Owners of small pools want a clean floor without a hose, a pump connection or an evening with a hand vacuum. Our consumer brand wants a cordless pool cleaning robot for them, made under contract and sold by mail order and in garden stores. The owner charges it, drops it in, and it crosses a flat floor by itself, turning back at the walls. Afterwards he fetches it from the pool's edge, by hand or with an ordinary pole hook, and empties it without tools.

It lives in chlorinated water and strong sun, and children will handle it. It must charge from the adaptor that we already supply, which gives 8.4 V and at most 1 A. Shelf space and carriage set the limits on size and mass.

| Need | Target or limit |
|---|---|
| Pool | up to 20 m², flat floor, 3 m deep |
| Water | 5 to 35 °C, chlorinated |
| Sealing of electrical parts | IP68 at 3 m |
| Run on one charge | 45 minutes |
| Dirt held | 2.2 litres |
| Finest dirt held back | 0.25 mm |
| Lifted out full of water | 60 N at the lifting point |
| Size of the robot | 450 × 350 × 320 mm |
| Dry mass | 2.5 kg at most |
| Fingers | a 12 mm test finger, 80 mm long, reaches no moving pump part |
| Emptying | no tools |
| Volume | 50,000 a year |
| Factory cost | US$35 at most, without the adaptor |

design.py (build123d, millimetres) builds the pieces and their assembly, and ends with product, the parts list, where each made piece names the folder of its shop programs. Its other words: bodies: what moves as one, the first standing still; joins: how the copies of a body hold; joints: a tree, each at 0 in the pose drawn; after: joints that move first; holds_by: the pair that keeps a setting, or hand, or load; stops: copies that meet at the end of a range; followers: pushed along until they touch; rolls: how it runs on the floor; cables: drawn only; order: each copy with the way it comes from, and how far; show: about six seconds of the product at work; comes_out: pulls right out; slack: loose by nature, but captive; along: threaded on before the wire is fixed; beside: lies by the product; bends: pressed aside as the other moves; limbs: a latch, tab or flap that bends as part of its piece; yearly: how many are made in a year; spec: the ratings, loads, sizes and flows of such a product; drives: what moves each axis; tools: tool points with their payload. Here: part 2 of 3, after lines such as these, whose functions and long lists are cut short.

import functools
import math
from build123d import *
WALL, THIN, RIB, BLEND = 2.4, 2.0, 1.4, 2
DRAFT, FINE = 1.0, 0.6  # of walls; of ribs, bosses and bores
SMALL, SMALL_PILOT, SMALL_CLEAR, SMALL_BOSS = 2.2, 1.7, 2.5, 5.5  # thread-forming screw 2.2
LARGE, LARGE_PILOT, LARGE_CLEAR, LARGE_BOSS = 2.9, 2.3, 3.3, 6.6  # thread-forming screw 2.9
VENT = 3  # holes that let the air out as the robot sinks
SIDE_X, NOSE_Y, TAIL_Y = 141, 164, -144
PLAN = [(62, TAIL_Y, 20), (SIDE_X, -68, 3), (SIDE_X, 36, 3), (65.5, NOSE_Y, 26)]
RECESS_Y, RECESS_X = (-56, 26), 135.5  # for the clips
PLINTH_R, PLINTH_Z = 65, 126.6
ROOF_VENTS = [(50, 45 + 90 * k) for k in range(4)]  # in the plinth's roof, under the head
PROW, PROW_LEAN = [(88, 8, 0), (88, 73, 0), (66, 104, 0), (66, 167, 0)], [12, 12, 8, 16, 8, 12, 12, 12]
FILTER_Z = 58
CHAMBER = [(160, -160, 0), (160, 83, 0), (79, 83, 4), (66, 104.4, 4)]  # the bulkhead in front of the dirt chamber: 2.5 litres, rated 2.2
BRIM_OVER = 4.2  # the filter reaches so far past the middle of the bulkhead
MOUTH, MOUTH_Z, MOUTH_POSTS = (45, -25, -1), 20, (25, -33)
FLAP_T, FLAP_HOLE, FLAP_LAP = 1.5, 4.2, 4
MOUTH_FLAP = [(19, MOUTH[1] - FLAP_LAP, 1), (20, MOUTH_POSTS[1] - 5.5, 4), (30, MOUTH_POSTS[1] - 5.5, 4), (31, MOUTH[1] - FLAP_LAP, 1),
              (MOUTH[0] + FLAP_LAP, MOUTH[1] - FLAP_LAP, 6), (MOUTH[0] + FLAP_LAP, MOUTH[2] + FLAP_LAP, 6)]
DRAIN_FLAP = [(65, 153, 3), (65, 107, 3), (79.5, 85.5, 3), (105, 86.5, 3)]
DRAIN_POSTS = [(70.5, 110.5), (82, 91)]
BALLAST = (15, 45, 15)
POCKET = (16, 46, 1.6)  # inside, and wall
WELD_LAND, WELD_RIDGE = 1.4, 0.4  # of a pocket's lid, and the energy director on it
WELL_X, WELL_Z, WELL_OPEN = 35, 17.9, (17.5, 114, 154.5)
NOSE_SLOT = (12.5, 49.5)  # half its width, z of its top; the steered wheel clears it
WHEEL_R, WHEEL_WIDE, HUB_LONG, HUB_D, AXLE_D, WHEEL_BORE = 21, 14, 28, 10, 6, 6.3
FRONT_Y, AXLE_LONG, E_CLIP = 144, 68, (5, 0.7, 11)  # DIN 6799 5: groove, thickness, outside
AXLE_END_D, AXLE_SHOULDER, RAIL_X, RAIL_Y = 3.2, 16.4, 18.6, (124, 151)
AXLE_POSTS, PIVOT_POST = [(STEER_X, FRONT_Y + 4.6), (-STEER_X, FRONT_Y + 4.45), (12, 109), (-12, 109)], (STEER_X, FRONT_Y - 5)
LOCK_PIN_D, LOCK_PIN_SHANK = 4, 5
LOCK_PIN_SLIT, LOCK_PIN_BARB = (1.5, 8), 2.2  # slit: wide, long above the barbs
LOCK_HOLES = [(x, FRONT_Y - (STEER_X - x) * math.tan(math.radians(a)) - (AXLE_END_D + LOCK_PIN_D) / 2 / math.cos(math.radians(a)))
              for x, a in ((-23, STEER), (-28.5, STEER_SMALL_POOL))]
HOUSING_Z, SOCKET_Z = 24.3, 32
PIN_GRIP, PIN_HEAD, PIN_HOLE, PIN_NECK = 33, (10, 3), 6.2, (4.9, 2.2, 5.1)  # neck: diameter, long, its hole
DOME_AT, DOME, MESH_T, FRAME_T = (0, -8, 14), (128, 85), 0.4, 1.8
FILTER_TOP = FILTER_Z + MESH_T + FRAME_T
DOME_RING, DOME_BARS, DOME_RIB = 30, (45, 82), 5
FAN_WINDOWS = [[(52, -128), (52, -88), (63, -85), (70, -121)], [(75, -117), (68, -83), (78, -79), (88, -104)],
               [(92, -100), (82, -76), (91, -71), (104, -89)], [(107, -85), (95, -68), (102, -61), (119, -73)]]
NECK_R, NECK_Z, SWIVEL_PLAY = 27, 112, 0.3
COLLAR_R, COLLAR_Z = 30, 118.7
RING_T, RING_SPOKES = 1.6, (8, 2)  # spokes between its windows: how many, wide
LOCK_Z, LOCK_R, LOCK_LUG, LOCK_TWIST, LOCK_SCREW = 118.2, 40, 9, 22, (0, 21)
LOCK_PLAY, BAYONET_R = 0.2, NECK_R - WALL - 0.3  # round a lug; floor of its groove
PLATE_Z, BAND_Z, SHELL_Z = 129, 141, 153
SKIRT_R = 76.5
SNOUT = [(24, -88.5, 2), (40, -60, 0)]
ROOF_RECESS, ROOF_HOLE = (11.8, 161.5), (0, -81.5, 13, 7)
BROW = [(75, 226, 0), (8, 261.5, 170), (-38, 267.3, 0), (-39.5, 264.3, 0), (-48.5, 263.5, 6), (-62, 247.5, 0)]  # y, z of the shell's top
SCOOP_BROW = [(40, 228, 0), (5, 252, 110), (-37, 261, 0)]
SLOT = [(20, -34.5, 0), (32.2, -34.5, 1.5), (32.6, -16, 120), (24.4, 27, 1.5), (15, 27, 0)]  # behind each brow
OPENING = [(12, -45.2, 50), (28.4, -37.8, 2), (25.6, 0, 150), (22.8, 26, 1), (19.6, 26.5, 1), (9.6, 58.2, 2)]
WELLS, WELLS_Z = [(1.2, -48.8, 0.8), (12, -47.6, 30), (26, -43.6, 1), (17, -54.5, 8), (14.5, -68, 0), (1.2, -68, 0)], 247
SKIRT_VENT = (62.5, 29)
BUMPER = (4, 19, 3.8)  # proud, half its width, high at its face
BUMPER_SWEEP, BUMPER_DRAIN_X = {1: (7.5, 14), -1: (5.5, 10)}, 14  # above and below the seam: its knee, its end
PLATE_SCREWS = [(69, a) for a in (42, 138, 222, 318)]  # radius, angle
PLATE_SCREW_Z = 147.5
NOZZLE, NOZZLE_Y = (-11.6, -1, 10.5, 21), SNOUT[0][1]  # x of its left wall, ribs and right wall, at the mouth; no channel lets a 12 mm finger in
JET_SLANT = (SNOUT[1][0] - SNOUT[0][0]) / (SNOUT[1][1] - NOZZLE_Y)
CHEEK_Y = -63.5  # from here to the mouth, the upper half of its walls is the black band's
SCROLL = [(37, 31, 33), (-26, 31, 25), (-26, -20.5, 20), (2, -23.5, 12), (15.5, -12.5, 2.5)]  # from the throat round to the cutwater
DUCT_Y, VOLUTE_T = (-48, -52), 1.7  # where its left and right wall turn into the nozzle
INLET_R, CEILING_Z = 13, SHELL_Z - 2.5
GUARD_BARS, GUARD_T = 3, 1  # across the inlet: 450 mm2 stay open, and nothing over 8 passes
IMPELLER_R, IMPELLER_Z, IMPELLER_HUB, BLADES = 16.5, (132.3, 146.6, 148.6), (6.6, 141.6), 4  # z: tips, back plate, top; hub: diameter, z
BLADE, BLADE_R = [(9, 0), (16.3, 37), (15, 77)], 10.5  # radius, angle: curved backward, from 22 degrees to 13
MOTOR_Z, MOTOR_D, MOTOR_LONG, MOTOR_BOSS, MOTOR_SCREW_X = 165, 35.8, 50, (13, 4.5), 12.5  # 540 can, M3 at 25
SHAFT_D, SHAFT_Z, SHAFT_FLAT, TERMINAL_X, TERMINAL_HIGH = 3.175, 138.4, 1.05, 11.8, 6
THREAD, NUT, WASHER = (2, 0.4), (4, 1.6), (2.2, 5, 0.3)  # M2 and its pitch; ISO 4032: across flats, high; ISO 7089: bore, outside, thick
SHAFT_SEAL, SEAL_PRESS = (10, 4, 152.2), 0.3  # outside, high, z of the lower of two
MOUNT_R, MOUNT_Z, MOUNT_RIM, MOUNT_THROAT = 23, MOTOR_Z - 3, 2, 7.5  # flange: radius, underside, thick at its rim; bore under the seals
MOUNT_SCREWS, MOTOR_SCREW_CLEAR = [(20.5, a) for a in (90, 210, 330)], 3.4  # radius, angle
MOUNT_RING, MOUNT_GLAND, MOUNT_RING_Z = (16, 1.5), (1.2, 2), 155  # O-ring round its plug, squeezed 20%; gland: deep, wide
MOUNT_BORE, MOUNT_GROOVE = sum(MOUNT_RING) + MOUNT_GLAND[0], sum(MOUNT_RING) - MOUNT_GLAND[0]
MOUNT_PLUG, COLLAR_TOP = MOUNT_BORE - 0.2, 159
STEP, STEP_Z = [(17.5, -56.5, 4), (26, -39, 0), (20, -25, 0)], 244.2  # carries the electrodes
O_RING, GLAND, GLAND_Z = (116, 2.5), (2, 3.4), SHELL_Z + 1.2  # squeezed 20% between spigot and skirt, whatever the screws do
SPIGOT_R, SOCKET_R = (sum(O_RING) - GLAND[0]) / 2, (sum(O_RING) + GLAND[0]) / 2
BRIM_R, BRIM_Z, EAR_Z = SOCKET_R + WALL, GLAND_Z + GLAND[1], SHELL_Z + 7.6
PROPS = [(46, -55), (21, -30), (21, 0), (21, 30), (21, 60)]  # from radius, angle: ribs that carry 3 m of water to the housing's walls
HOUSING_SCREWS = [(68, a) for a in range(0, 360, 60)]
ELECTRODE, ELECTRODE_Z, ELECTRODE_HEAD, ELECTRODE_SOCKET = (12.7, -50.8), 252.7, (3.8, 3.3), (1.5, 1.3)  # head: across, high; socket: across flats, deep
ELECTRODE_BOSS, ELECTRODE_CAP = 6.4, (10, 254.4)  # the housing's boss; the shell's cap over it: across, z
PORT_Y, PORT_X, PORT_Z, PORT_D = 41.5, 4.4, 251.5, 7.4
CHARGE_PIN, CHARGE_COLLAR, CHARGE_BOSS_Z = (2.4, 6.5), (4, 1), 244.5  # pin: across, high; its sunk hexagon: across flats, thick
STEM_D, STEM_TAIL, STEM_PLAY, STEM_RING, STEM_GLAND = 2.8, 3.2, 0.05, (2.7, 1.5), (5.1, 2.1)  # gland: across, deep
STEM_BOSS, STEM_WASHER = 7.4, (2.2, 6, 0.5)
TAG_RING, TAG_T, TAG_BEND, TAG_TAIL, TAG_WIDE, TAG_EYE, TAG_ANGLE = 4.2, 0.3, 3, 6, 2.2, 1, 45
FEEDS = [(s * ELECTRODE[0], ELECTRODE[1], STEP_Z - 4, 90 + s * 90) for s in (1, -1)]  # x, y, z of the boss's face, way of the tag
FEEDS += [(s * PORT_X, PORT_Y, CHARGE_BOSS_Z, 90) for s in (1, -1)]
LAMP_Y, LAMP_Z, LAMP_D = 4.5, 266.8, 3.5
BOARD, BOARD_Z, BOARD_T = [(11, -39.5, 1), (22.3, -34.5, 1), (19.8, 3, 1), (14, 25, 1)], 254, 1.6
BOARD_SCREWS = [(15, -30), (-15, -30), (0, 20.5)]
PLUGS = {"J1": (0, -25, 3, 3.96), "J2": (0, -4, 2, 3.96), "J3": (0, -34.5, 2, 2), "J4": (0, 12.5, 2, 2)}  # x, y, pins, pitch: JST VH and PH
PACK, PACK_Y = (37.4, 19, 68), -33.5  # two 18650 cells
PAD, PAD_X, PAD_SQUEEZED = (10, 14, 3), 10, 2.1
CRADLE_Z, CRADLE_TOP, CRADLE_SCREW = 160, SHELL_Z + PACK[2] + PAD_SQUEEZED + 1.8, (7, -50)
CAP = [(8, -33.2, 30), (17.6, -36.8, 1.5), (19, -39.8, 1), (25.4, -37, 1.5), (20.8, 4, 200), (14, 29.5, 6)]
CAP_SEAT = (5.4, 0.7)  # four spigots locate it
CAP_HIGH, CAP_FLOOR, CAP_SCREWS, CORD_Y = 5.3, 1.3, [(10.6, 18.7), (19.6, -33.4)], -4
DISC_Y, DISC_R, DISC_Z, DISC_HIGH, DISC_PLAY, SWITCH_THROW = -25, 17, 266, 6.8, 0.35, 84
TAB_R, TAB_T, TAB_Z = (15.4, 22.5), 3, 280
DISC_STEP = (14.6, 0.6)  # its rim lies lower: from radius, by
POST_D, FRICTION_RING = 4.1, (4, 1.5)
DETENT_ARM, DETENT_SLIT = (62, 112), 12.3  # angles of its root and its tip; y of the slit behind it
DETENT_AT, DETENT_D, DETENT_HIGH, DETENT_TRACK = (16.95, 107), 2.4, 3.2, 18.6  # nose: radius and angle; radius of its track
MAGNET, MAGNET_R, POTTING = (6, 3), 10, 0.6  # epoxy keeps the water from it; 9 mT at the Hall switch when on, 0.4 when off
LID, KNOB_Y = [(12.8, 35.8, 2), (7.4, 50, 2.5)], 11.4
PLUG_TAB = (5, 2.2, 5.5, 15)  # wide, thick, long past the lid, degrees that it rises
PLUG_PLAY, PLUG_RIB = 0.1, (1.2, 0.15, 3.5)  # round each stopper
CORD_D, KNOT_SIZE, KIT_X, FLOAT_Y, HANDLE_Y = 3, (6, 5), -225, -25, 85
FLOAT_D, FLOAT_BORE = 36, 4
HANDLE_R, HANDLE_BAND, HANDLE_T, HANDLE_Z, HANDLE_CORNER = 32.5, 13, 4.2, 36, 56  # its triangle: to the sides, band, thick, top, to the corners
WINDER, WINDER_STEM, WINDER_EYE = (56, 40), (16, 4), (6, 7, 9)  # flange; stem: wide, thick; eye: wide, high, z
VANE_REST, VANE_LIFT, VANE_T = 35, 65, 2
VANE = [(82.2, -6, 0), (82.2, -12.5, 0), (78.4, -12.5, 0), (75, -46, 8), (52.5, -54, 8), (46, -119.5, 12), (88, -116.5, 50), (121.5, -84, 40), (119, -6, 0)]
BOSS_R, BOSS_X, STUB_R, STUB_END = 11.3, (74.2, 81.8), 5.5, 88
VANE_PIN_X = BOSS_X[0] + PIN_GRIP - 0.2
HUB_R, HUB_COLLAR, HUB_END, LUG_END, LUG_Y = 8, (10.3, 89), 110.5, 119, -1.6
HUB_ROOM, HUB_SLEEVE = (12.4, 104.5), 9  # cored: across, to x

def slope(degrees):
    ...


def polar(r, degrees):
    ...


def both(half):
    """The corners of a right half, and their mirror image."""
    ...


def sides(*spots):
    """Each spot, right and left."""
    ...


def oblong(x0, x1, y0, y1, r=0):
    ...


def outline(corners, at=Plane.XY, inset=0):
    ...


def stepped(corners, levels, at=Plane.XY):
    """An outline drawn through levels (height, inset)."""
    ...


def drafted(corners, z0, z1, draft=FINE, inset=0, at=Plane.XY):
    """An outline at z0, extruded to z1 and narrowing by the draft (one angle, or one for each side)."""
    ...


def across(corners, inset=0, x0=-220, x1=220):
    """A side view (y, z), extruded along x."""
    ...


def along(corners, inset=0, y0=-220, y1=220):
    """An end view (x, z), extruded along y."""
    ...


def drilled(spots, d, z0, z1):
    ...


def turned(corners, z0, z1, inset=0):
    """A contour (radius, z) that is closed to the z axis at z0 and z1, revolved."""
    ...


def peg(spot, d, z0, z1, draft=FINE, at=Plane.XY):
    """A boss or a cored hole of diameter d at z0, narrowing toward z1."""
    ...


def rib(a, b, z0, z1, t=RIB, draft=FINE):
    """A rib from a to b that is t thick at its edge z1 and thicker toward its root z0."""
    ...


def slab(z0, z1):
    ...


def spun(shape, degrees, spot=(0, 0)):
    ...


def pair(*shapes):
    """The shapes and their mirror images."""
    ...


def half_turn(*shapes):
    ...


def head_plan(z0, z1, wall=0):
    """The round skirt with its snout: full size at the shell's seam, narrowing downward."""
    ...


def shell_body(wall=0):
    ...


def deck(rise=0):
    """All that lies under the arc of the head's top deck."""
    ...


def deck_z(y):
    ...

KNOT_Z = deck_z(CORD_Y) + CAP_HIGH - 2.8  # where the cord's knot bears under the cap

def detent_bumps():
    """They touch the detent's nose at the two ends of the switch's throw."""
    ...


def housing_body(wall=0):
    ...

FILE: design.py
def hood(wall):
    half, back, _ = WELL_OPEN
    top = NOSE_SLOT[1] + THIN
    arch = across([(back - 3, 20, 0), (back - 1, top, 20), (180, top, 0), (180, 20, 0)], wall)
    return drafted(oblong(-half - THIN, half + THIN, back - THIN, 175, 6), HOUSING_Z - wall, 60, DRAFT, wall) & arch


def make_wheel_housing():
    """Roofs the front wheel and its axle, and holds the locking pin."""
    with BuildPart() as housing:
        with BuildSketch(Plane.XY.offset(HOUSING_Z)):
            add(Face(Wire(outline(oblong(0.5 - WELL_X, WELL_X - 0.5, 106, 170, 1)))))
        extrude(amount=THIN)
        add(hood(0))
        add([peg(spot, LOCK_PIN_SHANK + 3.2, SOCKET_Z, HOUSING_Z, -FINE) for spot in LOCK_HOLES])
        add(rib(LOCK_HOLES[0], (-WELL_OPEN[0], LOCK_HOLES[0][1]), HOUSING_Z, SOCKET_Z - 0.5, 5))
        add(hood(THIN), mode=Mode.SUBTRACT)
        add(pair(rib((RAIL_X, RAIL_Y[0]), (RAIL_X, RAIL_Y[1]), HOUSING_Z, WHEEL_R + AXLE_END_D / 2 + 0.3)))  # rails over the axle
        add(drafted(both(PROW), 50, 5, PROW_LEAN, WALL + 0.6) + slab(49, 60) & drafted(oblong(-50, 50, 90, NOSE_Y - WALL - 1.2), 60, 5, -FINE), mode=Mode.INTERSECT)
        add(drilled(AXLE_POSTS, SMALL_CLEAR, HOUSING_Z, HOUSING_Z + THIN) + [peg(spot, LOCK_PIN_SHANK + 0.2, HOUSING_Z, SOCKET_Z, -FINE) for spot in LOCK_HOLES], mode=Mode.SUBTRACT)
    return housing.part


def make_locking_pin():
    """Its collar bears on z = 0. Its split tip clicks in under the floor, and is pinched to take it out."""
    r, shank = LOCK_PIN_D / 2, LOCK_PIN_SHANK / 2
    step, grip = SOCKET_Z - HOUSING_Z - 1, SOCKET_Z - WELL_Z + WALL + 0.1
    slit, leg = LOCK_PIN_SLIT
    with BuildPart() as pin:
        with BuildSketch(Plane.XZ):
            Polygon((0, 2), (3.4, 2), (3.4, 0), (shank, 0), (shank, -step), (r, -step - 0.5), (r, -grip),
                    (shank, -grip), (shank, -grip - 0.6), (r - 0.4, -grip - 2.8), (0, -grip - 2.8), align=None)
        revolve()
        with Locations((0, 0, -grip)):
            Box(slit, 10, 2 * leg, mode=Mode.SUBTRACT)
        with Locations(*[(0, side * (LOCK_PIN_BARB / 2 + 1), -grip - 2) for side in (1, -1)]):
            Box(10, 2, 4, mode=Mode.SUBTRACT)
        with BuildSketch(Plane.XZ):
            with Locations((0, 7.5)):
                RectangleRounded(5.4, 13, 2)
        extrude(amount=1.3, both=True)
        with BuildSketch(Plane.XZ):  # a slot keeps the shank's walls thin
            with Locations((0, -step / 2)):
                SlotOverall(step, 1.5, rotation=90)
        extrude(amount=5, both=True, mode=Mode.SUBTRACT)
    return pin.part


def make_ballast():
    """Sinks the robot upright against the air in its head, 30 cm3 under the wings' tips and the cord's float:
    under water it weighs about 200 g, half of it on the rear wheels."""
    with BuildPart() as ballast:
        Box(*BALLAST, align=(Align.CENTER, Align.CENTER, Align.MIN))
    return ballast.part


def make_ballast_lid():
    """Its underside lies on z = 0, and its rim reaches down to the ballast."""
    wide, long, wall = POCKET
    land = oblong(-wide / 2, wide / 2, -long / 2, long / 2, 0.5)
    flanks = [stepped(land, [(0, side * 0.35 - WELD_LAND / 2), (-WELD_RIDGE, side * 0.05 - WELD_LAND / 2)]) for side in (-1, 1)]
    with BuildPart() as lid:
        with BuildSketch():
            RectangleRounded(wide + 2 * WELD_LAND, long + 2 * WELD_LAND, 1)
        extrude(amount=wall)
        with BuildSketch():
            RectangleRounded(wide - 0.4, long - 0.4, 1)
            RectangleRounded(wide - 3, long - 3, 0.5, mode=Mode.SUBTRACT)
        extrude(amount=0.1 - wall)
        add(flanks[0] - flanks[1])
    return lid.part


def flap(corners, posts, z=0):
    with BuildPart() as sheet:
        with BuildSketch(Plane.XY.offset(z)):
            add(Face(Wire(outline(corners))))
            with Locations(*posts):
                Circle(FLAP_HOLE / 2, mode=Mode.SUBTRACT)
        extrude(amount=FLAP_T, dir=(0, 0, 1))
    return sheet.part


def make_mouth_flap():
    """The flow lifts it; it falls shut on the dirt."""
    return flap(both(MOUTH_FLAP), sides(MOUTH_POSTS), MOUTH_Z)


def make_drain_flap():
    """Suction holds it shut; lifted out of the pool, the water pushes it open. The left one is turned over."""
    return flap(DRAIN_FLAP, DRAIN_POSTS)


def dome(grow):
    """The filter's dome, down to its brim."""
    with BuildPart() as body:
        with BuildSketch(Plane.XZ.offset(-DOME_AT[1])):
            with Locations((0, DOME_AT[2])):
                Ellipse(DOME[0] + grow, DOME[1] + grow)
            with Locations((0, DOME_AT[2])):
                Rectangle(400, 200, align=(Align.CENTER, Align.MAX), mode=Mode.INTERSECT)
        revolve(axis=Axis(DOME_AT, (1, 0, 0)))
        add(slab(FILTER_Z - 1, 120), mode=Mode.INTERSECT)
    return body.part


def brim(z0, z1, inset=0):
    """The outline of the filter: the dirt chamber's."""
    plan = drafted(both(PLAN), z0, z1, 0, 3.1 + inset) & drafted(both(CHAMBER), z0, z1, 0, inset - BRIM_OVER)
    return plan.cut(*pair(drafted(oblong(RECESS_X, 165, *RECESS_Y, 5), z0, z1, 0, -3.1 - inset)))


def lattice():
    """The frame's ribs over the dome, seen from above."""
    x, y, _ = DOME_AT
    a, b = (size * math.sqrt(1 - ((FILTER_Z + 7 - DOME_AT[2]) / DOME[1]) ** 2) for size in DOME)
    with BuildSketch(Plane((x, y, FILTER_Z - 2))) as ribs:
        Rectangle(300, 200)
        Ellipse(a, b, mode=Mode.SUBTRACT)
        Rectangle(2 * a + 4, DOME_RIB)
        with Locations(*[(s * bar, 0) for bar in (0, *DOME_BARS) for s in (1, -1)]):
            Rectangle(DOME_RIB, 2 * b + 4)
        Circle(DOME_RING)
        Circle(DOME_RING - DOME_RIB, mode=Mode.SUBTRACT)
        with PolarLocations(DOME_RING / 2 - 1, 3, 90):
            Rectangle(DOME_RING - 2, 3)
    return Solid.extrude(ribs.sketch.face(), (0, 0, 60))


def filter_solid():
    """The frame, filled in underneath."""
    with BuildPart() as frame:
        add(dome(MESH_T + FRAME_T) & lattice())
        add(brim(FILTER_Z + MESH_T, FILTER_TOP))
        add(pair(*[drafted([(*p, 1.5) for p in window], FILTER_Z - 2, FILTER_Z + 5, 0) for window in FAN_WINDOWS]), mode=Mode.SUBTRACT)
        add([peg((x, DOME_AT[1]), 4, 103, 85, -FINE) for x in (DOME_BARS[0], -DOME_BARS[0])])  # to lift it by
        add(slab(0, FILTER_Z + MESH_T), mode=Mode.SUBTRACT)
    return frame.part


def make_filter_frame():
    with BuildPart() as frame:
        add(filter_solid())
        add(dome(MESH_T), mode=Mode.SUBTRACT)
    return frame.part


def make_filter_mesh():
    """Polyester cloth with 200 micron openings."""
    with BuildPart() as mesh:
        add([dome(MESH_T) - slab(0, FILTER_Z), brim(FILTER_Z, FILTER_Z + MESH_T)])
        add(dome(0), mode=Mode.SUBTRACT)
    return mesh.part


# The swivel


def make_smoothing_ring():
    """The swivel's bearing, loose in the cover's collar and shut in by the head. On land the head rides on the bead round its bore."""
    bore, top = NECK_R + SWIVEL_PLAY, PLINTH_Z + RING_T
    vents, (spokes, wide) = ROOF_VENTS[0][0], RING_SPOKES
    with BuildPart() as ring:
        with BuildSketch(Plane.XZ):
            Polygon((bore, COLLAR_Z), (COLLAR_R - 0.6, COLLAR_Z), (COLLAR_R - 0.2, COLLAR_Z + 0.6), (COLLAR_R - 0.1, PLINTH_Z),
                    (PLINTH_R + 1, PLINTH_Z), (PLINTH_R + 0.95, top), (bore + 5, top),
                    (bore + 4, PLATE_Z - 0.05), (bore + 0.7, PLATE_Z - 0.05), (bore + 0.1, PLATE_Z - 0.7), align=None)
        revolve()
        with BuildSketch(Plane.XY.offset(PLINTH_Z)):  # windows over the plinth's vents
            Circle(vents + VENT)
            Circle(vents - VENT, mode=Mode.SUBTRACT)
            with PolarLocations(vents, spokes):
                Rectangle(3 * VENT, wide, mode=Mode.SUBTRACT)
        extrude(amount=RING_T, mode=Mode.SUBTRACT)
    return ring.part


def make_locking_plate():
    """A cup that twists onto the neck's bayonet and seats on its end, leaving the cover 0.55 of play. Under water the head floats up against it."""
    bore, floor = NECK_R + 0.15, NECK_Z - THIN
    with BuildPart() as plate:
        with BuildSketch(Plane.XZ):
            Polygon((17.5, floor), (bore + THIN, floor), (bore + THIN + 0.15, LOCK_Z - WALL), (LOCK_R, LOCK_Z - WALL), (LOCK_R, LOCK_Z), (bore + 0.6, LOCK_Z),
                    (bore + 0.1, LOCK_Z - 0.5), (bore, NECK_Z), (17, NECK_Z), align=None)
        revolve()
        with PolarLocations(0, 6, 30):  # finger grips
            add(rib((bore + 1, 0), (LOCK_R - 1, 0), LOCK_Z - 1, floor + 0.5, 1.6))
        lug = drafted(oblong(20, 28, -LOCK_LUG / 2, LOCK_LUG / 2), LOCK_Z - WALL, LOCK_Z - 0.1, 0) - peg((0, 0), 2 * (NECK_R - WALL), 100, 125, 0)
        add(half_turn(spun(lug, LOCK_TWIST / 2)))
        add(lock_windows(floor, NECK_Z), mode=Mode.SUBTRACT)
        add(drilled([LOCK_SCREW], SMALL_CLEAR, floor, NECK_Z), mode=Mode.SUBTRACT)
    return plate.part


def lock_windows(z0, z1):
    """Under the lugs, for the mould."""
    window = drafted(oblong(22.8, 28, -LOCK_LUG / 2 - 0.3, LOCK_LUG / 2 + 0.3), z0, z1, 0) & peg((0, 0), 2 * NECK_R + 0.3, z0, z1, 0)
    return half_turn(spun(window, LOCK_TWIST / 2))


def bayonet(floor_r=BAYONET_R, x1=30):
    """The L-shaped groove in the neck's right side."""
    near, far = polar(NECK_R, LOCK_TWIST / 2)[1] - LOCK_LUG / 2 - 0.4, polar(NECK_R, LOCK_TWIST / 2)[1] + LOCK_LUG / 2 + 0.2
    low = LOCK_Z - WALL - LOCK_PLAY
    entry = [(-far - 0.3, NECK_Z - 1, 0), (-near + 0.8, NECK_Z - 1, 0), (-near + 0.8, low, 0.5)]
    return across([*entry, (far, low, 0), (far, LOCK_Z + 0.1, 0), (-far - 0.3, LOCK_Z + 0.1, 0)], 0, 20, x1) - peg((0, 0), 2 * floor_r, 100, 125, 0)


# The head


def plate_body(wall=0):
    top = BAND_Z + (1 if wall else 0)
    z0 = PLATE_Z + wall * WALL / THIN
    bowl = turned([(70.5, PLATE_Z, 3), (SKIRT_R + 1.5, 136.5, 0), (SKIRT_R + 1.5, 150, 0)], PLATE_Z, 150, wall)
    keel = stepped(both(SNOUT), [(PLATE_Z, wall + 2.2), (PLATE_Z + 2.6 + wall / 2, wall - 0.2), (150, wall - 0.2)])
    scallops = [peg(polar(r + 1, a), 10.5 + 2 * wall, 120, 134.5 + wall, DRAFT) for r, a in PLATE_SCREWS]
    return (head_plan(top, z0, wall) & (bowl + keel)).cut(*scallops)


def jet(x, y, r=0):
    """A corner on the line that leaves the nozzle's mouth at x."""
    return x + (y - NOZZLE_Y) * JET_SLANT, y, r

def jet_strip(x0, x1, y0, y1):
    return [jet(x0, y0), jet(x1, y0), jet(x1, y1), jet(x0, y1)]


def make_bottom_plate():
    floor, (left, *ribs, right) = PLATE_Z + WALL, NOZZLE
    volute = [jet(right, -95), jet(right, DUCT_Y[1], 20), *SCROLL, jet(left, DUCT_Y[0], 15), jet(left, -95)]
    screws = [polar(*spot) for spot in PLATE_SCREWS]
    with BuildPart() as plate:
        add(plate_body())
        add(plate_body(THIN), mode=Mode.SUBTRACT)
        # Volute, and the ribs that divide the nozzle
        ahead = lambda y: drafted(oblong(-60, 60, y, 60), floor - 1, CEILING_Z)
        add(drafted(volute, CEILING_Z, floor - 1, -FINE, -VOLUTE_T) & (ahead(CHEEK_Y) + (plate_body(THIN / 2) & slab(0, BAND_Z))))
        add(drafted(volute, CEILING_Z, floor, FINE), mode=Mode.SUBTRACT)
        add([rib(jet(x, -95)[:2], jet(x, -60)[:2], floor - 1, CEILING_Z) & ahead(NOZZLE_Y + 0.6) for x in ribs])
        add([peg(spot, 9.6, CEILING_Z, 134.5, -FINE) for spot in screws] + [rib(polar(r, a), polar(r + 6.2, a), 134.8, BAND_Z - 0.2, 6) for r, a in PLATE_SCREWS])
        # Neck: journal with its bayonet, inlet pipe, boss of the securing screw
        with BuildSketch(Plane.XZ):
            Polygon((NECK_R - WALL, PLATE_Z), (NECK_R - WALL + 0.2, NECK_Z), (NECK_R - 0.7, NECK_Z), (NECK_R - 0.17, NECK_Z + 0.6), (NECK_R, PLATE_Z), align=None)
            Polygon((INLET_R, PLATE_Z), (INLET_R + 0.4, 124), (INLET_R + 1.7, 121), (INLET_R + 2.6, 121), (INLET_R + 2.8, PLATE_Z), align=None)
        revolve()
        backing = peg((0, 0), 2 * NECK_R - WALL, PLATE_Z, NECK_Z) - peg((0, 0), 2 * (BAYONET_R - 1.8), PLATE_Z, NECK_Z, -FINE)
        add(backing & drafted(oblong(-30, 30, -13, 13), PLATE_Z, NECK_Z))  # closes each groove behind, and carries its ledge
        add([peg(LOCK_SCREW, SMALL_BOSS, NECK_Z, PLATE_Z, -FINE), rib(LOCK_SCREW, (0, NECK_R - 1), PLATE_Z, NECK_Z + 1, 3)])
        holes = [peg((0, 0), 2 * INLET_R, PLATE_Z, floor, 0), peg(LOCK_SCREW, SMALL_PILOT, NECK_Z, NECK_Z + 7, 0), *half_turn(bayonet())]
        holes += [peg(spot, 6.2, PLATE_SCREW_Z, 130, -FINE) for spot in screws] + drilled(screws, LARGE_CLEAR, 140, SHELL_Z)
        for angle in (30, 150, 210, 330):  # drains
            holes += [spun(drafted(oblong(72, 80, -2.5, 2.5, 0.5), BAND_Z - 1.2, BAND_Z + 1, 0), angle), peg(polar(71.8, angle), 4, 125, 137, 0)]
        holes.append(drafted(oblong(-19.5, -15, -95, -80), BAND_Z - 1.2, BAND_Z + 1, 0))
        holes.append(across(both([(BOSS_R + 0.3, PLATE_Z - 1, 0), (BOSS_R + 0.5, BAND_Z + 1, 0)]), 0, 69, 80))  # clears the vane's boss
        holes.append(drafted(oblong(-INLET_R - 4, INLET_R + 4, -1, 1), PLATE_Z, 120, -FINE))  # lets the air out of the neck
        add(holes, mode=Mode.SUBTRACT)
        with PolarLocations(0, GUARD_BARS, 30, 180):  # finger guard
            add(rib((-INLET_R - 2, 0), (INLET_R + 2, 0), PLATE_Z + WALL / 2, 121.5, GUARD_T))
    return plate.part


def make_impeller():
    """Turns clockwise, seen from above. The shaft's flat drives it, and it lies on the washer of the shaft's nut."""
    (tips, back, top), (hub, hub_z) = IMPELLER_Z, IMPELLER_HUB
    line = [(*polar(r, a), 0) for r, a in BLADE]
    ways = [(Vector(*b) - Vector(*a)).normalized().cross(Vector(0, 0, RIB / 2)) for a, b in zip(line, line[1:])]
    shifts = [ways[0], (ways[0] + ways[1]) * (RIB ** 2 / 4 / ways[0].dot(ways[0] + ways[1])), ways[1]]
    edge = lambda side: [(x + side * s.X, y + side * s.Y, r and r + side * RIB / 2) for (x, y, _), s, r in zip(line, shifts, (0, BLADE_R, 0))]
    with BuildPart() as impeller:
        with BuildSketch(Plane.XY.offset(back)):
            Circle(IMPELLER_R)
        extrude(amount=top - back)
        add(peg((0, 0), hub, hub_z, back, -2))
        with PolarLocations(0, BLADES):
            add(drafted([*edge(1), *reversed(edge(-1))], tips, back, -DRAFT))
        with BuildSketch(Plane.XY.offset(top)):
            Circle(SHAFT_D / 2 + 0.06)
            with Locations((SHAFT_FLAT + 0.06, 0)):
                Rectangle(2, 4, align=(Align.MIN, Align.CENTER), mode=Mode.SUBTRACT)
        extrude(amount=hub_z - top, mode=Mode.SUBTRACT)
    return impeller.part


HUB_PLANE = Plane((0, 0, BAND_Z), (0, 1, 0), (1, 0, 0))  # looks along the vane's axis
DOG, DOG_R, DOG_WEB = 56, (6.2, 9), 21  # the vane's dog: degrees wide, radii, degrees of the webs that stop it


def sector(r0, r1, a0, a1, x0, x1, at=HUB_PLANE):
    """Part of a ring round the vane's axis; angles run from +y over the top."""
    spot = lambda r, a: at.from_local_coords((*polar(r, a), x0))
    arcs = [Edge.make_three_point_arc(spot(r, a), spot(r, (a + b) / 2), spot(r, b)) for r, a, b in ((r0, a0, a1), (r1, a1, a0))]
    return Solid.extrude(Face(Wire([arcs[0], Edge.make_line(arcs[0] @ 1, arcs[1] @ 0), arcs[1], Edge.make_line(arcs[1] @ 1, arcs[0] @ 0)])), at.z_dir * (x1 - x0))


def bumper(way):
    """The upper (1) or lower (-1) half of the bumper under the nose."""
    (out, half, face), (knee, end) = BUMPER, (SHELL_Z + way * z for z in BUMPER_SWEEP[way])
    side = [(SKIRT_R + out, SHELL_Z, 0), (SKIRT_R + out - 0.1, SHELL_Z + way * face, 0.6), (SKIRT_R + 0.4, knee, 5), (SKIRT_R - 1.5, end, 0)]
    return turned(side, SHELL_Z, end) & drafted(oblong(-half, half, 60, 90), SHELL_Z, end + way * 4, DRAFT)


def bumper_rooms(grow=0):
    """They core the bumper's upper half, and leave a web for the rib that centres the shell"""
    (out, half, _), top = BUMPER, SHELL_Z + BUMPER_SWEEP[1][0] + grow
    r = SKIRT_R + out - WALL + grow
    room = turned([(r, SHELL_Z - 1, 0), (r - 0.1, SHELL_Z + 2.5 + grow, 0), (SKIRT_R - WALL - 1, top, 0)], SHELL_Z - 1, top)
    return pair(room & drafted(oblong(RIB, half - WALL, 60, 90), SHELL_Z - 1, top + 1, DRAFT, -grow))


def make_sealing_base():
    """Floor of the dry room and roof of the pump; its rim is the black band that carries the vane's stub."""
    (left, *_, right), top = NOZZLE, BRIM_Z - 0.1
    ears, towers = ([polar(*spot) for spot in screws] for screws in (HOUSING_SCREWS, MOUNT_SCREWS))
    rest = 180 - VANE_REST
    with BuildPart() as base:
        add([head_plan(SHELL_Z, BAND_Z), bumper(-1)])
        add(peg((0, 0), 2 * (SKIRT_R - THIN - 0.2), BAND_Z, CEILING_Z) + drafted(both(SNOUT), BAND_Z, CEILING_Z, FINE, THIN + 0.2), mode=Mode.SUBTRACT)
        add(drafted(jet_strip(left - THIN, left + 0.5, NOZZLE_Y + 1, CHEEK_Y - 0.3), BAND_Z, CEILING_Z, -FINE))  # the nozzle's left cheek
        add(drafted(jet_strip(left, right + 0.2, -95, CHEEK_Y + 1), BAND_Z, CEILING_Z), mode=Mode.SUBTRACT)
        # Spigot of the O-ring, with the shoulder that centres the housing, and the ribs within it
        with BuildSketch(Plane.XZ):
            Polygon((SPIGOT_R - THIN, SHELL_Z), (SOCKET_R - 0.2, SHELL_Z), (SOCKET_R - 0.22, GLAND_Z), (SPIGOT_R + 0.02, GLAND_Z),
                    (SPIGOT_R - 0.02, top - 0.5), (SPIGOT_R - 0.3, top), (SPIGOT_R - THIN + 0.1, top), align=None)
        revolve()
        add(pair(*[rib(polar(r, a), polar(SPIGOT_R - 1, a), SHELL_Z, top) for r, a in PROPS]))
        # Three ribs centre the shell
        bore = SKIRT_R - WALL
        guide = along([(bore - 6, SHELL_Z, 0), (bore - 0.25, SHELL_Z, 0), (bore - 0.5, top, 1), (bore - 3, top, 1)])
        add([spun(guide & rib((BRIM_R, 0), (SKIRT_R, 0), SHELL_Z, top + 1, 1.6), a) for a in (90, 210, 330)])
        # Collar and bosses of the motor's mount, fence of the battery, bosses of its cradle
        add([peg((0, 0), MOUNT_BORE + 2 * THIN, COLLAR_TOP, SHELL_Z, -FINE), *[peg(spot, SMALL_BOSS, MOUNT_Z, SHELL_Z, -FINE) for spot in towers]])
        add([rib((0, 0), spot, SHELL_Z, top) for spot in towers])
        fence = oblong(-PACK[0] / 2, PACK[0] / 2, PACK_Y - PACK[1] / 2, PACK_Y + PACK[1] / 2, 8)
        add(drafted(fence, SHELL_Z, CRADLE_Z - 1, FINE, -0.3 - 1.6) - drafted(fence, SHELL_Z, CRADLE_Z - 1, -FINE, -0.3))
        add([peg(spot, SMALL_BOSS, CRADLE_Z, SHELL_Z, -FINE) for spot in sides(CRADLE_SCREW)])
        # Boss and stub of the vane. The first pocket is the track of its dog, the others save plastic
        add(peg((0, 0), 2 * BOSS_R, BOSS_X[1], BOSS_X[0] - 1, -FINE, HUB_PLANE) & drafted(oblong(BOSS_X[0] - 0.15, 90, -20, 20), SHELL_Z, 125))
        add(peg((0, 0), 2 * STUB_R, BOSS_X[1], STUB_END, FINE, HUB_PLANE))
        track = (rest - DOG / 2 - VANE_LIFT, rest + DOG / 2)
        opposite = sum(track) / 2 + 180
        pockets = [track, (track[1] + DOG_WEB, opposite - DOG_WEB / 2), (opposite + DOG_WEB / 2, track[0] + 360 - DOG_WEB)]
        holes = [sector(STUB_R + 0.2, 9.4, a, b, BOSS_X[1] - 3, BOSS_X[1]) for a, b in pockets]
        holes += [peg((0, 0), d, x, STUB_END, 0, HUB_PLANE) for d, x in ((AXLE_D + 0.1, BOSS_X[0] + PIN_NECK[1] - 0.3), (PIN_NECK[2], BOSS_X[0] - 1))]
        holes.append(peg((0, 0), MOUNT_BORE - 2 * (MOUNT_RING_Z - CEILING_Z) * slope(FINE), CEILING_Z, COLLAR_TOP, -FINE))
        holes.append(peg((0, 0), MOUNT_BORE + 1.2, COLLAR_TOP, COLLAR_TOP - 2, 20))  # lead-in
        holes += drilled(towers, SMALL_PILOT, MOUNT_Z, MOUNT_Z - 6)
        holes += drilled([*ears, *[polar(*spot) for spot in PLATE_SCREWS]], LARGE_CLEAR, CEILING_Z, SHELL_Z)
        holes += drilled(sides(CRADLE_SCREW), SMALL_PILOT, CRADLE_Z, CRADLE_Z - 6)
        add(holes + drilled([polar(69, a) for a in (22, 158, 202, 338)], VENT, CEILING_Z, SHELL_Z), mode=Mode.SUBTRACT)
    return base.part


def make_motor_mount():
    """The motor is screwed on it with heat-sink paste, both screws within the dry room. Its plug's end is wetted by the pump."""
    seal, high, seal_z = SHAFT_SEAL
    plug, groove, half = MOUNT_PLUG / 2, MOUNT_GROOVE / 2, MOUNT_GLAND[1] / 2
    pilot, seat, throat, step = MOTOR_BOSS[0] / 2 + 0.05, (seal - SEAL_PRESS) / 2, MOUNT_THROAT / 2, seal_z + 2 * high
    with BuildPart() as mount:
        with BuildSketch(Plane.XZ):
            Polygon((throat, CEILING_Z), (plug - 0.5, CEILING_Z), (plug, CEILING_Z + 0.5),
                    (plug, MOUNT_RING_Z - half), (groove, MOUNT_RING_Z - half), (groove, MOUNT_RING_Z + half), (plug, MOUNT_RING_Z + half),
                    (plug, MOUNT_Z), (MOUNT_R, MOUNT_Z), (MOUNT_R, MOUNT_Z + MOUNT_RIM), (MOTOR_D / 2, MOUNT_Z + MOUNT_RIM), (MOTOR_D / 2, MOTOR_Z),
                    (pilot + 0.4, MOTOR_Z), (pilot, MOTOR_Z - 0.4), (pilot, step), (seat + 0.3, step), (seat, step - 0.8), (seat, seal_z), (throat, seal_z), align=None)
        revolve()
        add(drilled(sides((MOTOR_SCREW_X, 0)), MOTOR_SCREW_CLEAR, MOUNT_Z, MOTOR_Z), mode=Mode.SUBTRACT)
        add(drilled([polar(*spot) for spot in MOUNT_SCREWS], SMALL_CLEAR, MOUNT_Z, MOTOR_Z), mode=Mode.SUBTRACT)
    return mount.part


def hexagon(spot, flats, z0, z1):
    return drafted([(spot[0] + x, spot[1] + y, 0) for x, y in (polar(flats / math.sqrt(3), a) for a in range(0, 360, 60))], z0, z1, 0)


def port(z0, z1, inset=0):
    """The charging recess: square on the left, round on the right."""
    half = PORT_D / 2
    near, far, back, front = PORT_X - half, PORT_X + half, PORT_Y - half, PORT_Y + half
    return [drafted([(s * near, back, 1), (s * far, back, r), (s * far, front, r), (s * near, front, 1)], z0, z1, -FINE, inset)
            for s, r in ((1, half - 0.3), (-1, 1))]


def make_dry_housing():
    ears, caps, pins = [polar(*spot) for spot in HOUSING_SCREWS], sides(*CAP_SCREWS), sides((PORT_X, PORT_Y))
    board_top = BOARD_Z + BOARD_T
    with BuildPart() as housing:
        add(housing_body())
        # Brim with the skirt that slides over the O-ring, its ribs and its ears
        with BuildSketch(Plane.XZ):
            Polygon((0, BRIM_Z), (SOCKET_R - 0.02, BRIM_Z), (SOCKET_R + 0.02, GLAND_Z), (SOCKET_R + 0.7, SHELL_Z), (BRIM_R, SHELL_Z),
                    (BRIM_R - 0.12, BRIM_Z + WALL), (0, BRIM_Z + WALL), align=None)
        revolve()
        add([peg(spot, LARGE_BOSS + 0.2, SHELL_Z, EAR_Z) for spot in ears])
        add([rib(polar(BRIM_R - 1, a), polar(r - 1.5, a), SHELL_Z, BRIM_Z + WALL, 3) for r, a in HOUSING_SCREWS])
        add([rib(polar(10, a), polar(SOCKET_R, a), BRIM_Z + 1, BRIM_Z + 5, 1.6) for _, a in HOUSING_SCREWS])
        add([peg(spot, ELECTRODE_BOSS, ELECTRODE_Z, STEP_Z, -FINE) for spot in sides(ELECTRODE)])
        add([peg((0, DISC_Y), POST_D, DISC_Z, DISC_Z + 4.5, 0), *detent_bumps()])  # pivot and detents of the switch
        add(rib((0, 55), (0, 59.8), BRIM_Z + 1, 232, 1.6))  # keys into the shell's nose
        add(housing_body(WALL), mode=Mode.SUBTRACT)
        # Bosses under the deck; those of the screws are blind
        inside = [peg(spot, SMALL_BOSS, board_top, 275, -FINE) for spot in BOARD_SCREWS]
        inside += [peg(spot, SMALL_BOSS, deck_z(spot[1]) - 7.6, 275, -FINE) for spot in caps]
        inside.append(peg((0, LAMP_Y), LAMP_D + 3.6, LAMP_Z - 5, 275, -FINE))
        inside += [peg((x, y), STEM_BOSS, z, z + 6, -FINE) for x, y, z, _ in FEEDS]
        add(inside[0].fuse(*inside[1:]) & housing_body(WALL / 2))
        holes = drilled(BOARD_SCREWS, SMALL_PILOT, board_top, board_top + 5.8) + [peg(spot, SMALL_PILOT, deck_z(spot[1]) - 5.9, 275, 0) for spot in caps]
        holes += [peg(spot, CAP_SEAT[0] + 0.3, deck_z(spot[1]) - CAP_SEAT[1], 275, 0) for spot in caps]
        holes += drilled(ears, LARGE_PILOT, SHELL_Z, EAR_Z)
        holes += [peg((x, y), d, z, z + deep, 0) for x, y, z, _ in FEEDS for d, deep in (STEM_GLAND, (STEM_D + 0.1, ELECTRODE_Z + 1 - z))]
        holes += [*port(PORT_Z, 270), *[hexagon(spot, CHARGE_COLLAR[0] + 0.15, PORT_Z - CHARGE_COLLAR[1], PORT_Z) for spot in pins]]
        holes += [drafted(oblong(x - 0.6, x + 0.6, PORT_Y + 3, 60), PORT_Z + 0.5, 270, -FINE) for x in (1.7, -1.7)]  # they drain the port
        holes += [peg((0, LAMP_Y), LAMP_D + 0.1, 255, 275, 0), drafted(oblong(-2.5, 2.5, LAMP_Y - 3.3, LAMP_Y + 3.3, 1), LAMP_Z, 275, 0)]
        add(holes, mode=Mode.SUBTRACT)
    return housing.part


def shell_top(drop):
    return across([*BROW, (-62, 200, 0), (75, 200, 0)], drop)


def brow_slots(grow=0):
    """Behind each brow; over the scoop it is open right through."""
    slot = drafted(SLOT, 240, 275, -FINE, -grow)
    sill = across([(40, 190, 0), *SCOOP_BROW, (-60, 261, 0), (-60, 190, 0)], 3 + grow)
    return pair(slot - shell_top(3.5 + grow), (slot & drafted(oblong(0, 50, -50, grow), 240, 275, -FINE)) - sill)


def nose_notch(grow=0):
    return drafted(oblong(-1.4, 1.4, 55, 75), 226 - grow, 245, -FINE, -grow)


def electrode_rooms(grow=0):
    """Under the shell's two caps, for the housing's bosses."""
    return [peg(spot, ELECTRODE_BOSS + 0.7 + 2 * grow, ELECTRODE_Z + 0.3 + grow, WELLS_Z - 4, -FINE) for spot in sides(ELECTRODE)]


def make_head_shell():
    screws = [polar(*spot) for spot in PLATE_SCREWS]
    x, y, wide, long = ROOF_HOLE
    with BuildPart() as shell:
        add(shell_body())
        add(bumper(1))
        add([peg(spot, *ELECTRODE_CAP, WELLS_Z - 1, -DRAFT) for spot in sides(ELECTRODE)])
        add([shell_body(WALL), *electrode_rooms(), *bumper_rooms()], mode=Mode.SUBTRACT)
        inside = [peg(spot, LARGE_BOSS, SHELL_Z, 170, -FINE) + rib(spot, (spot[0] * 1.1, spot[1] * 1.1), 170, SHELL_Z, 3) for spot in screws]
        add(inside[0].fuse(*inside[1:]) & shell_body(WALL / 2))
        add([drafted(both(OPENING), 229, 275, 0) - shell_top(3.2), nose_notch(), *brow_slots()], mode=Mode.SUBTRACT)
        holes = drilled(screws, LARGE_PILOT, SHELL_Z, SHELL_Z + 8.3) + drilled(sides(ELECTRODE), ELECTRODE_HEAD[0] + 0.6, ELECTRODE_Z, ELECTRODE_CAP[1])
        holes += drilled(sides(SKIRT_VENT, (SKIRT_VENT[0], -SKIRT_VENT[1])), VENT, 158, 172)
        holes.append(drafted(oblong(x - wide / 2, x + wide / 2, y - long / 2, y + long / 2, 3), 156, 166, 0))
        holes += [spun(drafted(oblong(72, 82, -2.5, 2.5), SHELL_Z - 1, SHELL_Z + 1.5, 0), a) for a in (25, 155, 205, 335)]  # drains
        holes += pair(drafted(oblong(BUMPER_DRAIN_X - 2, BUMPER_DRAIN_X + 2, 72, 85), SHELL_Z - 1, SHELL_Z + 1.5, 0))
        add(holes + pair(drafted(oblong(10, 14, -92, -84), SHELL_Z - 1, SHELL_Z + 1.5, 0)), mode=Mode.SUBTRACT)
    return shell.part


def make_cap():
    z0 = deck_z(30) - 1
    screws = sides(*CAP_SCREWS)
    with BuildPart() as cap:
        add(drafted(both(CAP), z0, 280, DRAFT) & deck(CAP_HIGH))
        add(drafted(oblong(-3.1, 3.1, 1, 35, 0.9), z0, 280, -DRAFT) - deck(3.3), mode=Mode.SUBTRACT)  # channel
        fillet(cap.faces().filter_by(GeomType.CYLINDER).sort_by(SortBy.AREA)[-1].edges(), 0.6)
        room = drafted(both(CAP), z0, 280, DRAFT, 1.6) & deck(CAP_HIGH - 1.8)
        ties = pair(*[rib((x, y), (x + 12, y), 280, z0, 6) for x, y in CAP_SCREWS])
        keeper = peg((0, DISC_Y), 5, DISC_Z + DISC_HIGH + DISC_PLAY, 280, -DRAFT)  # holds the switch down
        ties += [rib((-25, 0.8), (25, 0.8), 280, z0, 1.2), peg((0, CORD_Y), 6, KNOT_Z, 280, -FINE)]  # carry the knot
        room = room.cut(*[peg(spot, 8.2, z0, 280, -FINE) for spot in screws], *ties, drafted(oblong(-4.8, 4.8, 0, 32), z0, 280, -FINE), keeper)
        add([room, deck(0.1), peg((0, DISC_Y), 2 * DISC_R + 1, z0, DISC_Z + DISC_HIGH + DISC_PLAY, DRAFT)], mode=Mode.SUBTRACT)
        add([peg((x, y), CAP_SEAT[0], deck_z(y) - CAP_SEAT[1], deck_z(y) + 1.2, 0) for x, y in screws])
        # The lamp's window; the plug's tether runs in a tunnel under the channel
        add(drafted(oblong(-2.7, 2.7, 1.1, KNOB_Y + 2.7, 0.8), z0, 280, 0), mode=Mode.SUBTRACT)
        add(drafted(oblong(-2.5, 2.5, KNOB_Y, 35), z0, 280, 0) & deck(1.6), mode=Mode.SUBTRACT)
        holes = [peg(spot, 5, deck_z(spot[1]) + CAP_FLOOR, 280, -DRAFT) for spot in screws] + drilled(screws, SMALL_CLEAR, z0, 280)
        add(holes + [peg((0, CORD_Y), CORD_D + 0.6, z0, 280, 0)], mode=Mode.SUBTRACT)
        top = cap.faces().filter_by(GeomType.CYLINDER).sort_by(SortBy.AREA)[-1]
        fillet([edge for mouth in top.inner_wires() for edge in mouth.edges()], 0.6)
    return cap.part


def make_switch_disc():
    """Drawn switched on, with its underside on z = 0."""
    high, on = DISC_HIGH - 0.1, -SWITCH_THROW / 2
    cord, (root, tip), tab_top, (step, low) = FRICTION_RING[1], TAB_R, TAB_Z - DISC_Z, DISC_STEP
    bore, gland, rim = POST_D / 2 + 0.1, POST_D / 2 + 0.85 * cord, DISC_R - 1.8
    magnet, (x0, _), (x1, _) = polar(MAGNET_R, 90 + on), *(polar(rim, a) for a in DETENT_ARM)
    with BuildPart() as disc:
        with BuildSketch(Plane.XZ):
            Polygon((0, high), (0, 4.7), (bore, 4.7), (bore, cord + 0.4), (gland, cord + 0.4), (gland, 0), (4.7, 0), (4.8, high - 2), (rim, high - 2),
                    (rim + 0.1, 0), (DISC_R, 0), (DISC_R - 0.1, high - low - 0.3), (DISC_R - 0.4, high - low), (step, high - low), (step - 0.2, high), align=None)
        revolve()
        side = [(-tip, 0, 0), (0.8 - tip, tab_top, 1.5), (-root - 2.5, tab_top, 1.5), (-root, high + 1, 0),
                (-root, high - 1, 0), (0.8 - DISC_R, high - 1, 0), (0.8 - DISC_R, 0, 0)]
        flute = drafted(oblong(-0.5, 0.5, 1.8 - tip, -root - 0.9, 0.45), high + 2, 20, -FINE) - across(side, 0.7)
        add(spun((across(side) & drafted(oblong(-TAB_T / 2, TAB_T / 2, -30, 0), 0, 20)) - flute, on))
        add(peg(magnet, MAGNET[0] + 2.6, 0, high - 1, -FINE))
        add(peg(magnet, MAGNET[0] + 0.25, 0, MAGNET[1] + POTTING, 0), mode=Mode.SUBTRACT)
        # The detent's spring: a slit behind it, a gap at its tip, and its nose
        add(drafted(oblong(x1 - 1.9, x0, DETENT_SLIT, 20), high - 2, high, 0) & peg((0, 0), 2 * rim, 0, high, 0), mode=Mode.SUBTRACT)
        add(drafted(oblong(x1 - 1.9, x1 - 0.7, DETENT_SLIT, 20), 0, high, -FINE), mode=Mode.SUBTRACT)
        add(peg(polar(*DETENT_AT), DETENT_D, 0, DETENT_HIGH))
        with BuildSketch(Plane.XY.offset(high)):  # marks of its two positions
            with PolarLocations(11, 1, -90):
                Rectangle(6, 1.5)
            with PolarLocations(11.5, 1, -90 - SWITCH_THROW):
                Circle(1.6)
        extrude(amount=-0.5, mode=Mode.SUBTRACT)
    return disc.part


def plug_tab(drop=0):
    """It leaves the lid's nose and rises."""
    wide, thick, long, rise = PLUG_TAB
    y = LID[1][1] - 1
    run, z = polar(long + 1, rise), deck_z(y) - drop
    side = [(y, z, 0), (y + run[0], z + run[1], 0.5), (y + run[0] - 0.1, z + run[1] + thick, 0.5), (y - 1, z + thick, 0), (y - 1, z + 1, 0)]
    return across(side) & drafted(oblong(-wide / 2, wide / 2, 40, 70), z - 1, 275)


def make_port_plug():
    """It keeps the dirt out of the port. Its stoppers clear the pins and hold by four small ribs, with about 12 N."""
    z0, (rib_d, squeeze, rib_long) = PORT_Z + 2, PLUG_RIB
    out = PORT_D / 2 + squeeze - rib_d / 2
    with BuildPart() as plug:
        add(drafted(both(LID), 250, 270, 0) & deck(2.2))
        add(drafted(oblong(-2.2, 2.2, KNOB_Y, PORT_Y, 1.5), 250, 275, 0) & deck(1.4))  # tether
        add(peg((0, KNOB_Y), 4.6, 262, deck_z(KNOB_Y) + 6, 2))
        fillet(plug.edges().sort_by(Axis.Z)[-1], 1.9)
        add(deck(), mode=Mode.SUBTRACT)
        add(plug_tab())
        add([stopper & deck(1) for stopper in port(z0, 268, PLUG_PLAY)])
        add([peg(spot, rib_d, z0 + rib_long + 2, z0 + 2, FINE) for spot in sides((PORT_X, PORT_Y - out), (PORT_X, PORT_Y + out))])
        add(drilled(sides((PORT_X, PORT_Y)), CHARGE_PIN[0] + 0.6, z0, PORT_Z + CHARGE_PIN[1] + 0.4), mode=Mode.SUBTRACT)
    return plug.part


def make_light_pipe():
    """Its head bears on z = 0."""
    with BuildPart() as pipe:
        add(drafted(oblong(-2.2, 2.2, -3, 3, 1), 0, 2.8, DRAFT))
        add(peg((0, 0), LAMP_D, 0, BOARD_Z + BOARD_T + 2 - LAMP_Z))
    return pipe.part


def stem_profile(long, tail_d):
    """From z = 0 down through the wall, to the shoulder and the threaded tail."""
    shoulder, end = -long - STEM_PLAY, -long - STEM_PLAY - STEM_TAIL
    return [(STEM_D / 2, 0), (STEM_D / 2, shoulder), (tail_d / 2, shoulder), (tail_d / 2, end + 0.2), (tail_d / 2 - 0.2, end), (0, end)]


def electrode_profile(tail_d=THREAD[0]):
    head, high = ELECTRODE_HEAD
    return [(0, high), (head / 2 - 0.4, high), (head / 2, high - 0.4), (head / 2, 0), *stem_profile(ELECTRODE_Z - FEEDS[0][2], tail_d)]


def make_electrode():
    """Its head bears on z = 0. A key in its socket holds it while the nut is run on."""
    (_, high), (flats, deep) = ELECTRODE_HEAD, ELECTRODE_SOCKET
    with BuildPart() as electrode:
        with BuildSketch(Plane.XZ):
            Polygon(*electrode_profile(), align=None)
        revolve()
        add(hexagon((0, 0), flats, high - deep, high), mode=Mode.SUBTRACT)
    return electrode.part


def charging_pin_profile(tail_d=THREAD[0]):
    (d, high), (flats, thick) = CHARGE_PIN, CHARGE_COLLAR
    return [(0, thick + high), (d / 2 - 0.5, thick + high), (d / 2, thick + high - 0.5), (d / 2, thick), (flats / 2, thick), (flats / 2, 0),
            *stem_profile(PORT_Z - thick - CHARGE_BOSS_Z, tail_d)]


def make_charging_pin():
    """Its hexagon bears on z = 0, and keeps it from turning."""
    with BuildPart() as pin:
        with BuildSketch(Plane.XZ):
            Polygon(*charging_pin_profile(), align=None)
        revolve()
        add(hexagon((0, 0), CHARGE_COLLAR[0], 0, CHARGE_COLLAR[1]))
    return pin.part


def cradle_body(wall=0):
    wide, thick, _ = PACK
    return drafted(oblong(-wide / 2, wide / 2, PACK_Y - thick / 2, PACK_Y + thick / 2, 3), CRADLE_TOP - wall, CRADLE_Z - wall, -DRAFT, wall - 2)


def cradle_window(grow=0):
    """Leaves room for the motor and for the pack's leads."""
    top = SHELL_Z + PACK[2] + grow
    return drafted(oblong(-30, 30, PACK_Y + 5 - grow, 0), CRADLE_Z - 5, top - 6) + drafted(oblong(-4.2 - grow, 4.2 + grow, PACK_Y + 5, 0), top - 7, top + 0.6)


def make_battery_cradle():
    x, y = CRADLE_SCREW
    with BuildPart() as cradle:
        add(cradle_body())
        with BuildSketch(Plane.XY.offset(CRADLE_Z)):
            add(Face(Wire(outline(oblong(-x - 4.5, x + 4.5, y - 4, PACK_Y, 3)))))
        extrude(amount=THIN)
        add([cradle_body(1.8), cradle_window()], mode=Mode.SUBTRACT)
        add(drilled(sides(CRADLE_SCREW), SMALL_CLEAR, CRADLE_Z, CRADLE_Z + THIN), mode=Mode.SUBTRACT)
    return cradle.part


def make_battery_pad():
    with BuildPart() as pad:
        with BuildSketch():
            RectangleRounded(*PAD[:2], 1)
        extrude(amount=PAD[2])
    return pad.part


def make_board():
    with BuildPart() as board:
        with BuildSketch():
            add(Face(Wire(outline(both(BOARD)))))
            with Locations(*BOARD_SCREWS):
                Circle(1.2, mode=Mode.SUBTRACT)
            with Locations(*[pole(name, k + 1)[:2] for name in ("J1", "J2") for k in range(PLUGS[name][2])]):
                Circle(0.85, mode=Mode.SUBTRACT)
        extrude(amount=BOARD_T)
    return board.part

def make_vane():
    """Lighter than water. Its hub lies on the x axis, its blade toward -y."""
    collar, collar_end = HUB_COLLAR
    start, seat = BOSS_X[1] + 0.2, VANE_PIN_X - 0.15
    with BuildPart() as vane:
        with BuildSketch(Plane.XY.offset(-VANE_T / 2)):
            add(Face(Wire(outline(VANE))))
        extrude(amount=VANE_T, dir=(0, 0, 1))
        with BuildSketch():
            Polygon((start, 0), (start, collar), (collar_end, collar), (collar_end + 0.6, HUB_R), (LUG_END, HUB_R), (LUG_END, 0), align=None)
        revolve(axis=Axis.X)
        add(sector(*DOG_R, 180 - DOG / 2, 180 + DOG / 2, start, start - 2.8, Plane.YZ))
        # The hub is cored round a ribbed sleeve, which is its bearing
        add(peg((0, 0), HUB_ROOM[0], start, HUB_ROOM[1], FINE, Plane.YZ), mode=Mode.SUBTRACT)
        add(peg((0, 0), HUB_SLEEVE, STUB_END + 0.4, HUB_ROOM[1], -FINE, Plane.YZ))
        web = drafted(oblong(0, HUB_R - 1, -0.6, 0.6), STUB_END + 0.4, HUB_ROOM[1], -FINE, 0, Plane.YZ)
        add([web.rotate(Axis.X, a) for a in (60, 180, 300)])
        add([*[peg((0, 0), PIN_HOLE, HUB_ROOM[1], end, -0.5, Plane.YZ) for end in (start, LUG_END)],
             peg((0, 0), PIN_HEAD[0] + 0.6, seat, LUG_END, -FINE, Plane.YZ)], mode=Mode.SUBTRACT)
        # The hub's end is cut away; what is left is the lug that meets the stop
        add(drafted(oblong(LUG_Y, 12, -12, 12), HUB_END, LUG_END + 1, -FINE, 0, Plane.YZ).rotate(Axis.X, VANE_REST), mode=Mode.SUBTRACT)
    return vane.part


# The retrieval cord's float and handle


def make_float():
    """Closed-cell foam; it lifts 20 g."""
    with BuildPart() as ball:
        Sphere(FLOAT_D / 2)
        add([peg((0, 0), FLOAT_BORE, 0, side * FLOAT_D / 2, -FINE) for side in (1, -1)], mode=Mode.SUBTRACT)
    return ball.part


def under_handle(end):
    """Between the handle's triangle and its winder's flange, in front (1) or behind (-1)."""
    low, y = HANDLE_Z - HANDLE_T, 100
    return across([(0, WALL, 0), (end * y, WALL - y * slope(FINE), 0), (end * y, low + y * slope(FINE), 0), (0, low, 0)])


def make_handle():
    """A triangle for hand or pole hook, round a cup that holds a float. It stands on the flange of the winder for spare cord."""
    def triangle(r, turn, draft):
        return drafted([(*polar(2 * r, turn + a), 0) for a in (0, 120, 240)], low, HANDLE_Z, draft)

    low, cup = HANDLE_Z - HANDLE_T, FLOAT_D / 2 + 0.1
    (wide, thick), (eye_wide, eye_high, eye_z) = WINDER_STEM, WINDER_EYE
    with BuildPart() as handle:
        add(triangle(HANDLE_R, 90, DRAFT) & triangle(HANDLE_CORNER, 38, DRAFT))
        chamfer(handle.faces().sort_by(Axis.Z)[-1].edges(), 1)
        add(triangle(HANDLE_R - HANDLE_BAND, 90, -DRAFT), mode=Mode.SUBTRACT)
        add([peg((0, 0), 2 * (cup + THIN), low, HANDLE_Z, DRAFT), rib((0, 0), (0, 2 * (HANDLE_R - HANDLE_BAND) + 2), low, HANDLE_Z - 0.5, 3.5)])
        with BuildSketch():  # the flange, with a notch that holds the cord
            RectangleRounded(*WINDER, WINDER[1] / 2 - 4)
            with Locations((0, -WINDER[1] / 2)):
                Trapezoid(CORD_D + 5, 24, 82, mode=Mode.SUBTRACT)
        extrude(amount=WALL)
        add([under_handle(end) for end in (1, -1)], mode=Mode.SUBTRACT)
        with Locations((0, 0, HANDLE_Z)):
            Sphere(cup + THIN - 0.2, arc_size2=0, align=(Align.CENTER, Align.CENTER, Align.MAX))
        stem = oblong(-wide / 2, wide / 2, 1, HANDLE_Z - cup + 1)
        add([drafted(stem, 0, end * thick / 2, DRAFT, 0, Plane.XZ) for end in (1, -1)])
        add(along(oblong(-eye_wide / 2, eye_wide / 2, eye_z - eye_high / 2, eye_z + eye_high / 2, 2), 0, -thick, thick), mode=Mode.SUBTRACT)
        with Locations((0, 0, HANDLE_Z)):
            Sphere(cup, mode=Mode.SUBTRACT)
        add(peg((0, 0), FLOAT_BORE + 0.8, HANDLE_Z - cup - 1, HANDLE_Z + FLOAT_D / 2 - 0.5))  # the float is pressed on it
    return handle.part




def cross_recess(z, wide):
    arm = across(both([(wide / 2, z + 0.1, 0), (wide / 6, z - 0.45 * wide, 0)]), 0, -wide / 8, wide / 8)
    return [arm, spun(arm, 90)]


def make_screw(d, long, head, high, tip, flange=0):
    """Pan head with a cross recess. tip: the length of its point."""
    with BuildPart() as screw:
        point = [(0.1 * d, -long, 0), (d / 2, tip - long, 0)] if tip > 1 else [(d / 2 - tip, -long, 0), (d / 2, tip - long, 0)]
        washer = [(flange / 2, 0, 0), (flange / 2, 0.6, 0), (head / 2, 0.6, 0)] if flange else [(head / 2, 0, 0)]
        add(turned([*point, (d / 2, 0, 0), *washer, (head / 2, high, 0.45 * high)], -long, high))
        add(cross_recess(high, 0.52 * head), mode=Mode.SUBTRACT)
    return screw.part


def make_nut():
    flats, high = NUT
    with BuildPart() as nut:
        add(hexagon((0, 0), flats, 0, high))
        Cylinder(THREAD[0] / 2, 2 * high, mode=Mode.SUBTRACT)
    return nut.part


def make_washer(bore, outside, thick):
    with BuildPart() as washer:
        with BuildSketch():
            Circle(outside / 2)
            Circle(bore / 2, mode=Mode.SUBTRACT)
        extrude(amount=thick)
    return washer.part


def make_solder_tag():
    """Its tail points along x and rises."""
    with BuildPart() as tag:
        with BuildSketch():
            Circle(TAG_RING / 2)
            Rectangle(TAG_BEND, TAG_WIDE, align=(Align.MIN, Align.CENTER))
            Circle(WASHER[0] / 2, mode=Mode.SUBTRACT)
        extrude(amount=TAG_T)
        with BuildSketch(Location((TAG_BEND, 0, 0), (0, -TAG_ANGLE, 0))):
            Rectangle(TAG_TAIL - TAG_WIDE / 2, TAG_WIDE, align=(Align.MIN, Align.CENTER))
            with Locations((TAG_TAIL - TAG_WIDE / 2, 0)):
                Circle(TAG_WIDE / 2)
                Circle(TAG_EYE / 2, mode=Mode.SUBTRACT)
        extrude(amount=TAG_T)
    return tag.part


def make_knot():
    """The stopper knot of the retrieval cord, hanging from z = 0"""
    d, high = KNOT_SIZE
    with BuildPart() as knot:
        Cylinder(d / 2, high, align=(Align.CENTER, Align.CENTER, Align.MAX))
        fillet(knot.edges().filter_by(GeomType.CIRCLE), 0.8)
    return knot.part


def make_magnet():
    d, high = MAGNET
    with BuildPart() as magnet:
        Cylinder(d / 2, high, align=(Align.CENTER, Align.CENTER, Align.MIN))
        chamfer(magnet.edges().filter_by(GeomType.CIRCLE), 0.2)
    return magnet.part


def make_o_ring(bore, cord):
    with BuildPart() as ring:
        Torus((bore + cord) / 2, cord / 2)
    return ring.part


def make_e_clip():
    groove, thick, outside = E_CLIP
    with BuildPart() as clip:
        with BuildSketch():
            Circle(outside / 2)
            Circle(groove / 2, mode=Mode.SUBTRACT)
            Polygon((0, 2), (1.6, 2), (6, 2.8), (6, -2.8), (1.6, -2), (0, -2), align=None, mode=Mode.SUBTRACT)
        extrude(amount=thick)
    return clip.part


def make_shaft_seal():
    outside, high, _ = SHAFT_SEAL
    lip = SHAFT_D / 2 - 0.08
    with BuildPart() as seal:
        with BuildSketch(Plane.XZ):
            Polygon((outside / 2 - 0.3, 0), (outside / 2, 0.4), (outside / 2, high), (lip + 0.4, high), (lip + 0.4, 2), (lip, 1.1),
                    (lip + 0.4, 0.5), (lip + 1.4, 0.5), (lip + 1.4, high - 1.2), (outside / 2 - 1.1, high - 1.2), (outside / 2 - 1.1, 0), align=None)
        revolve()
    return seal.part
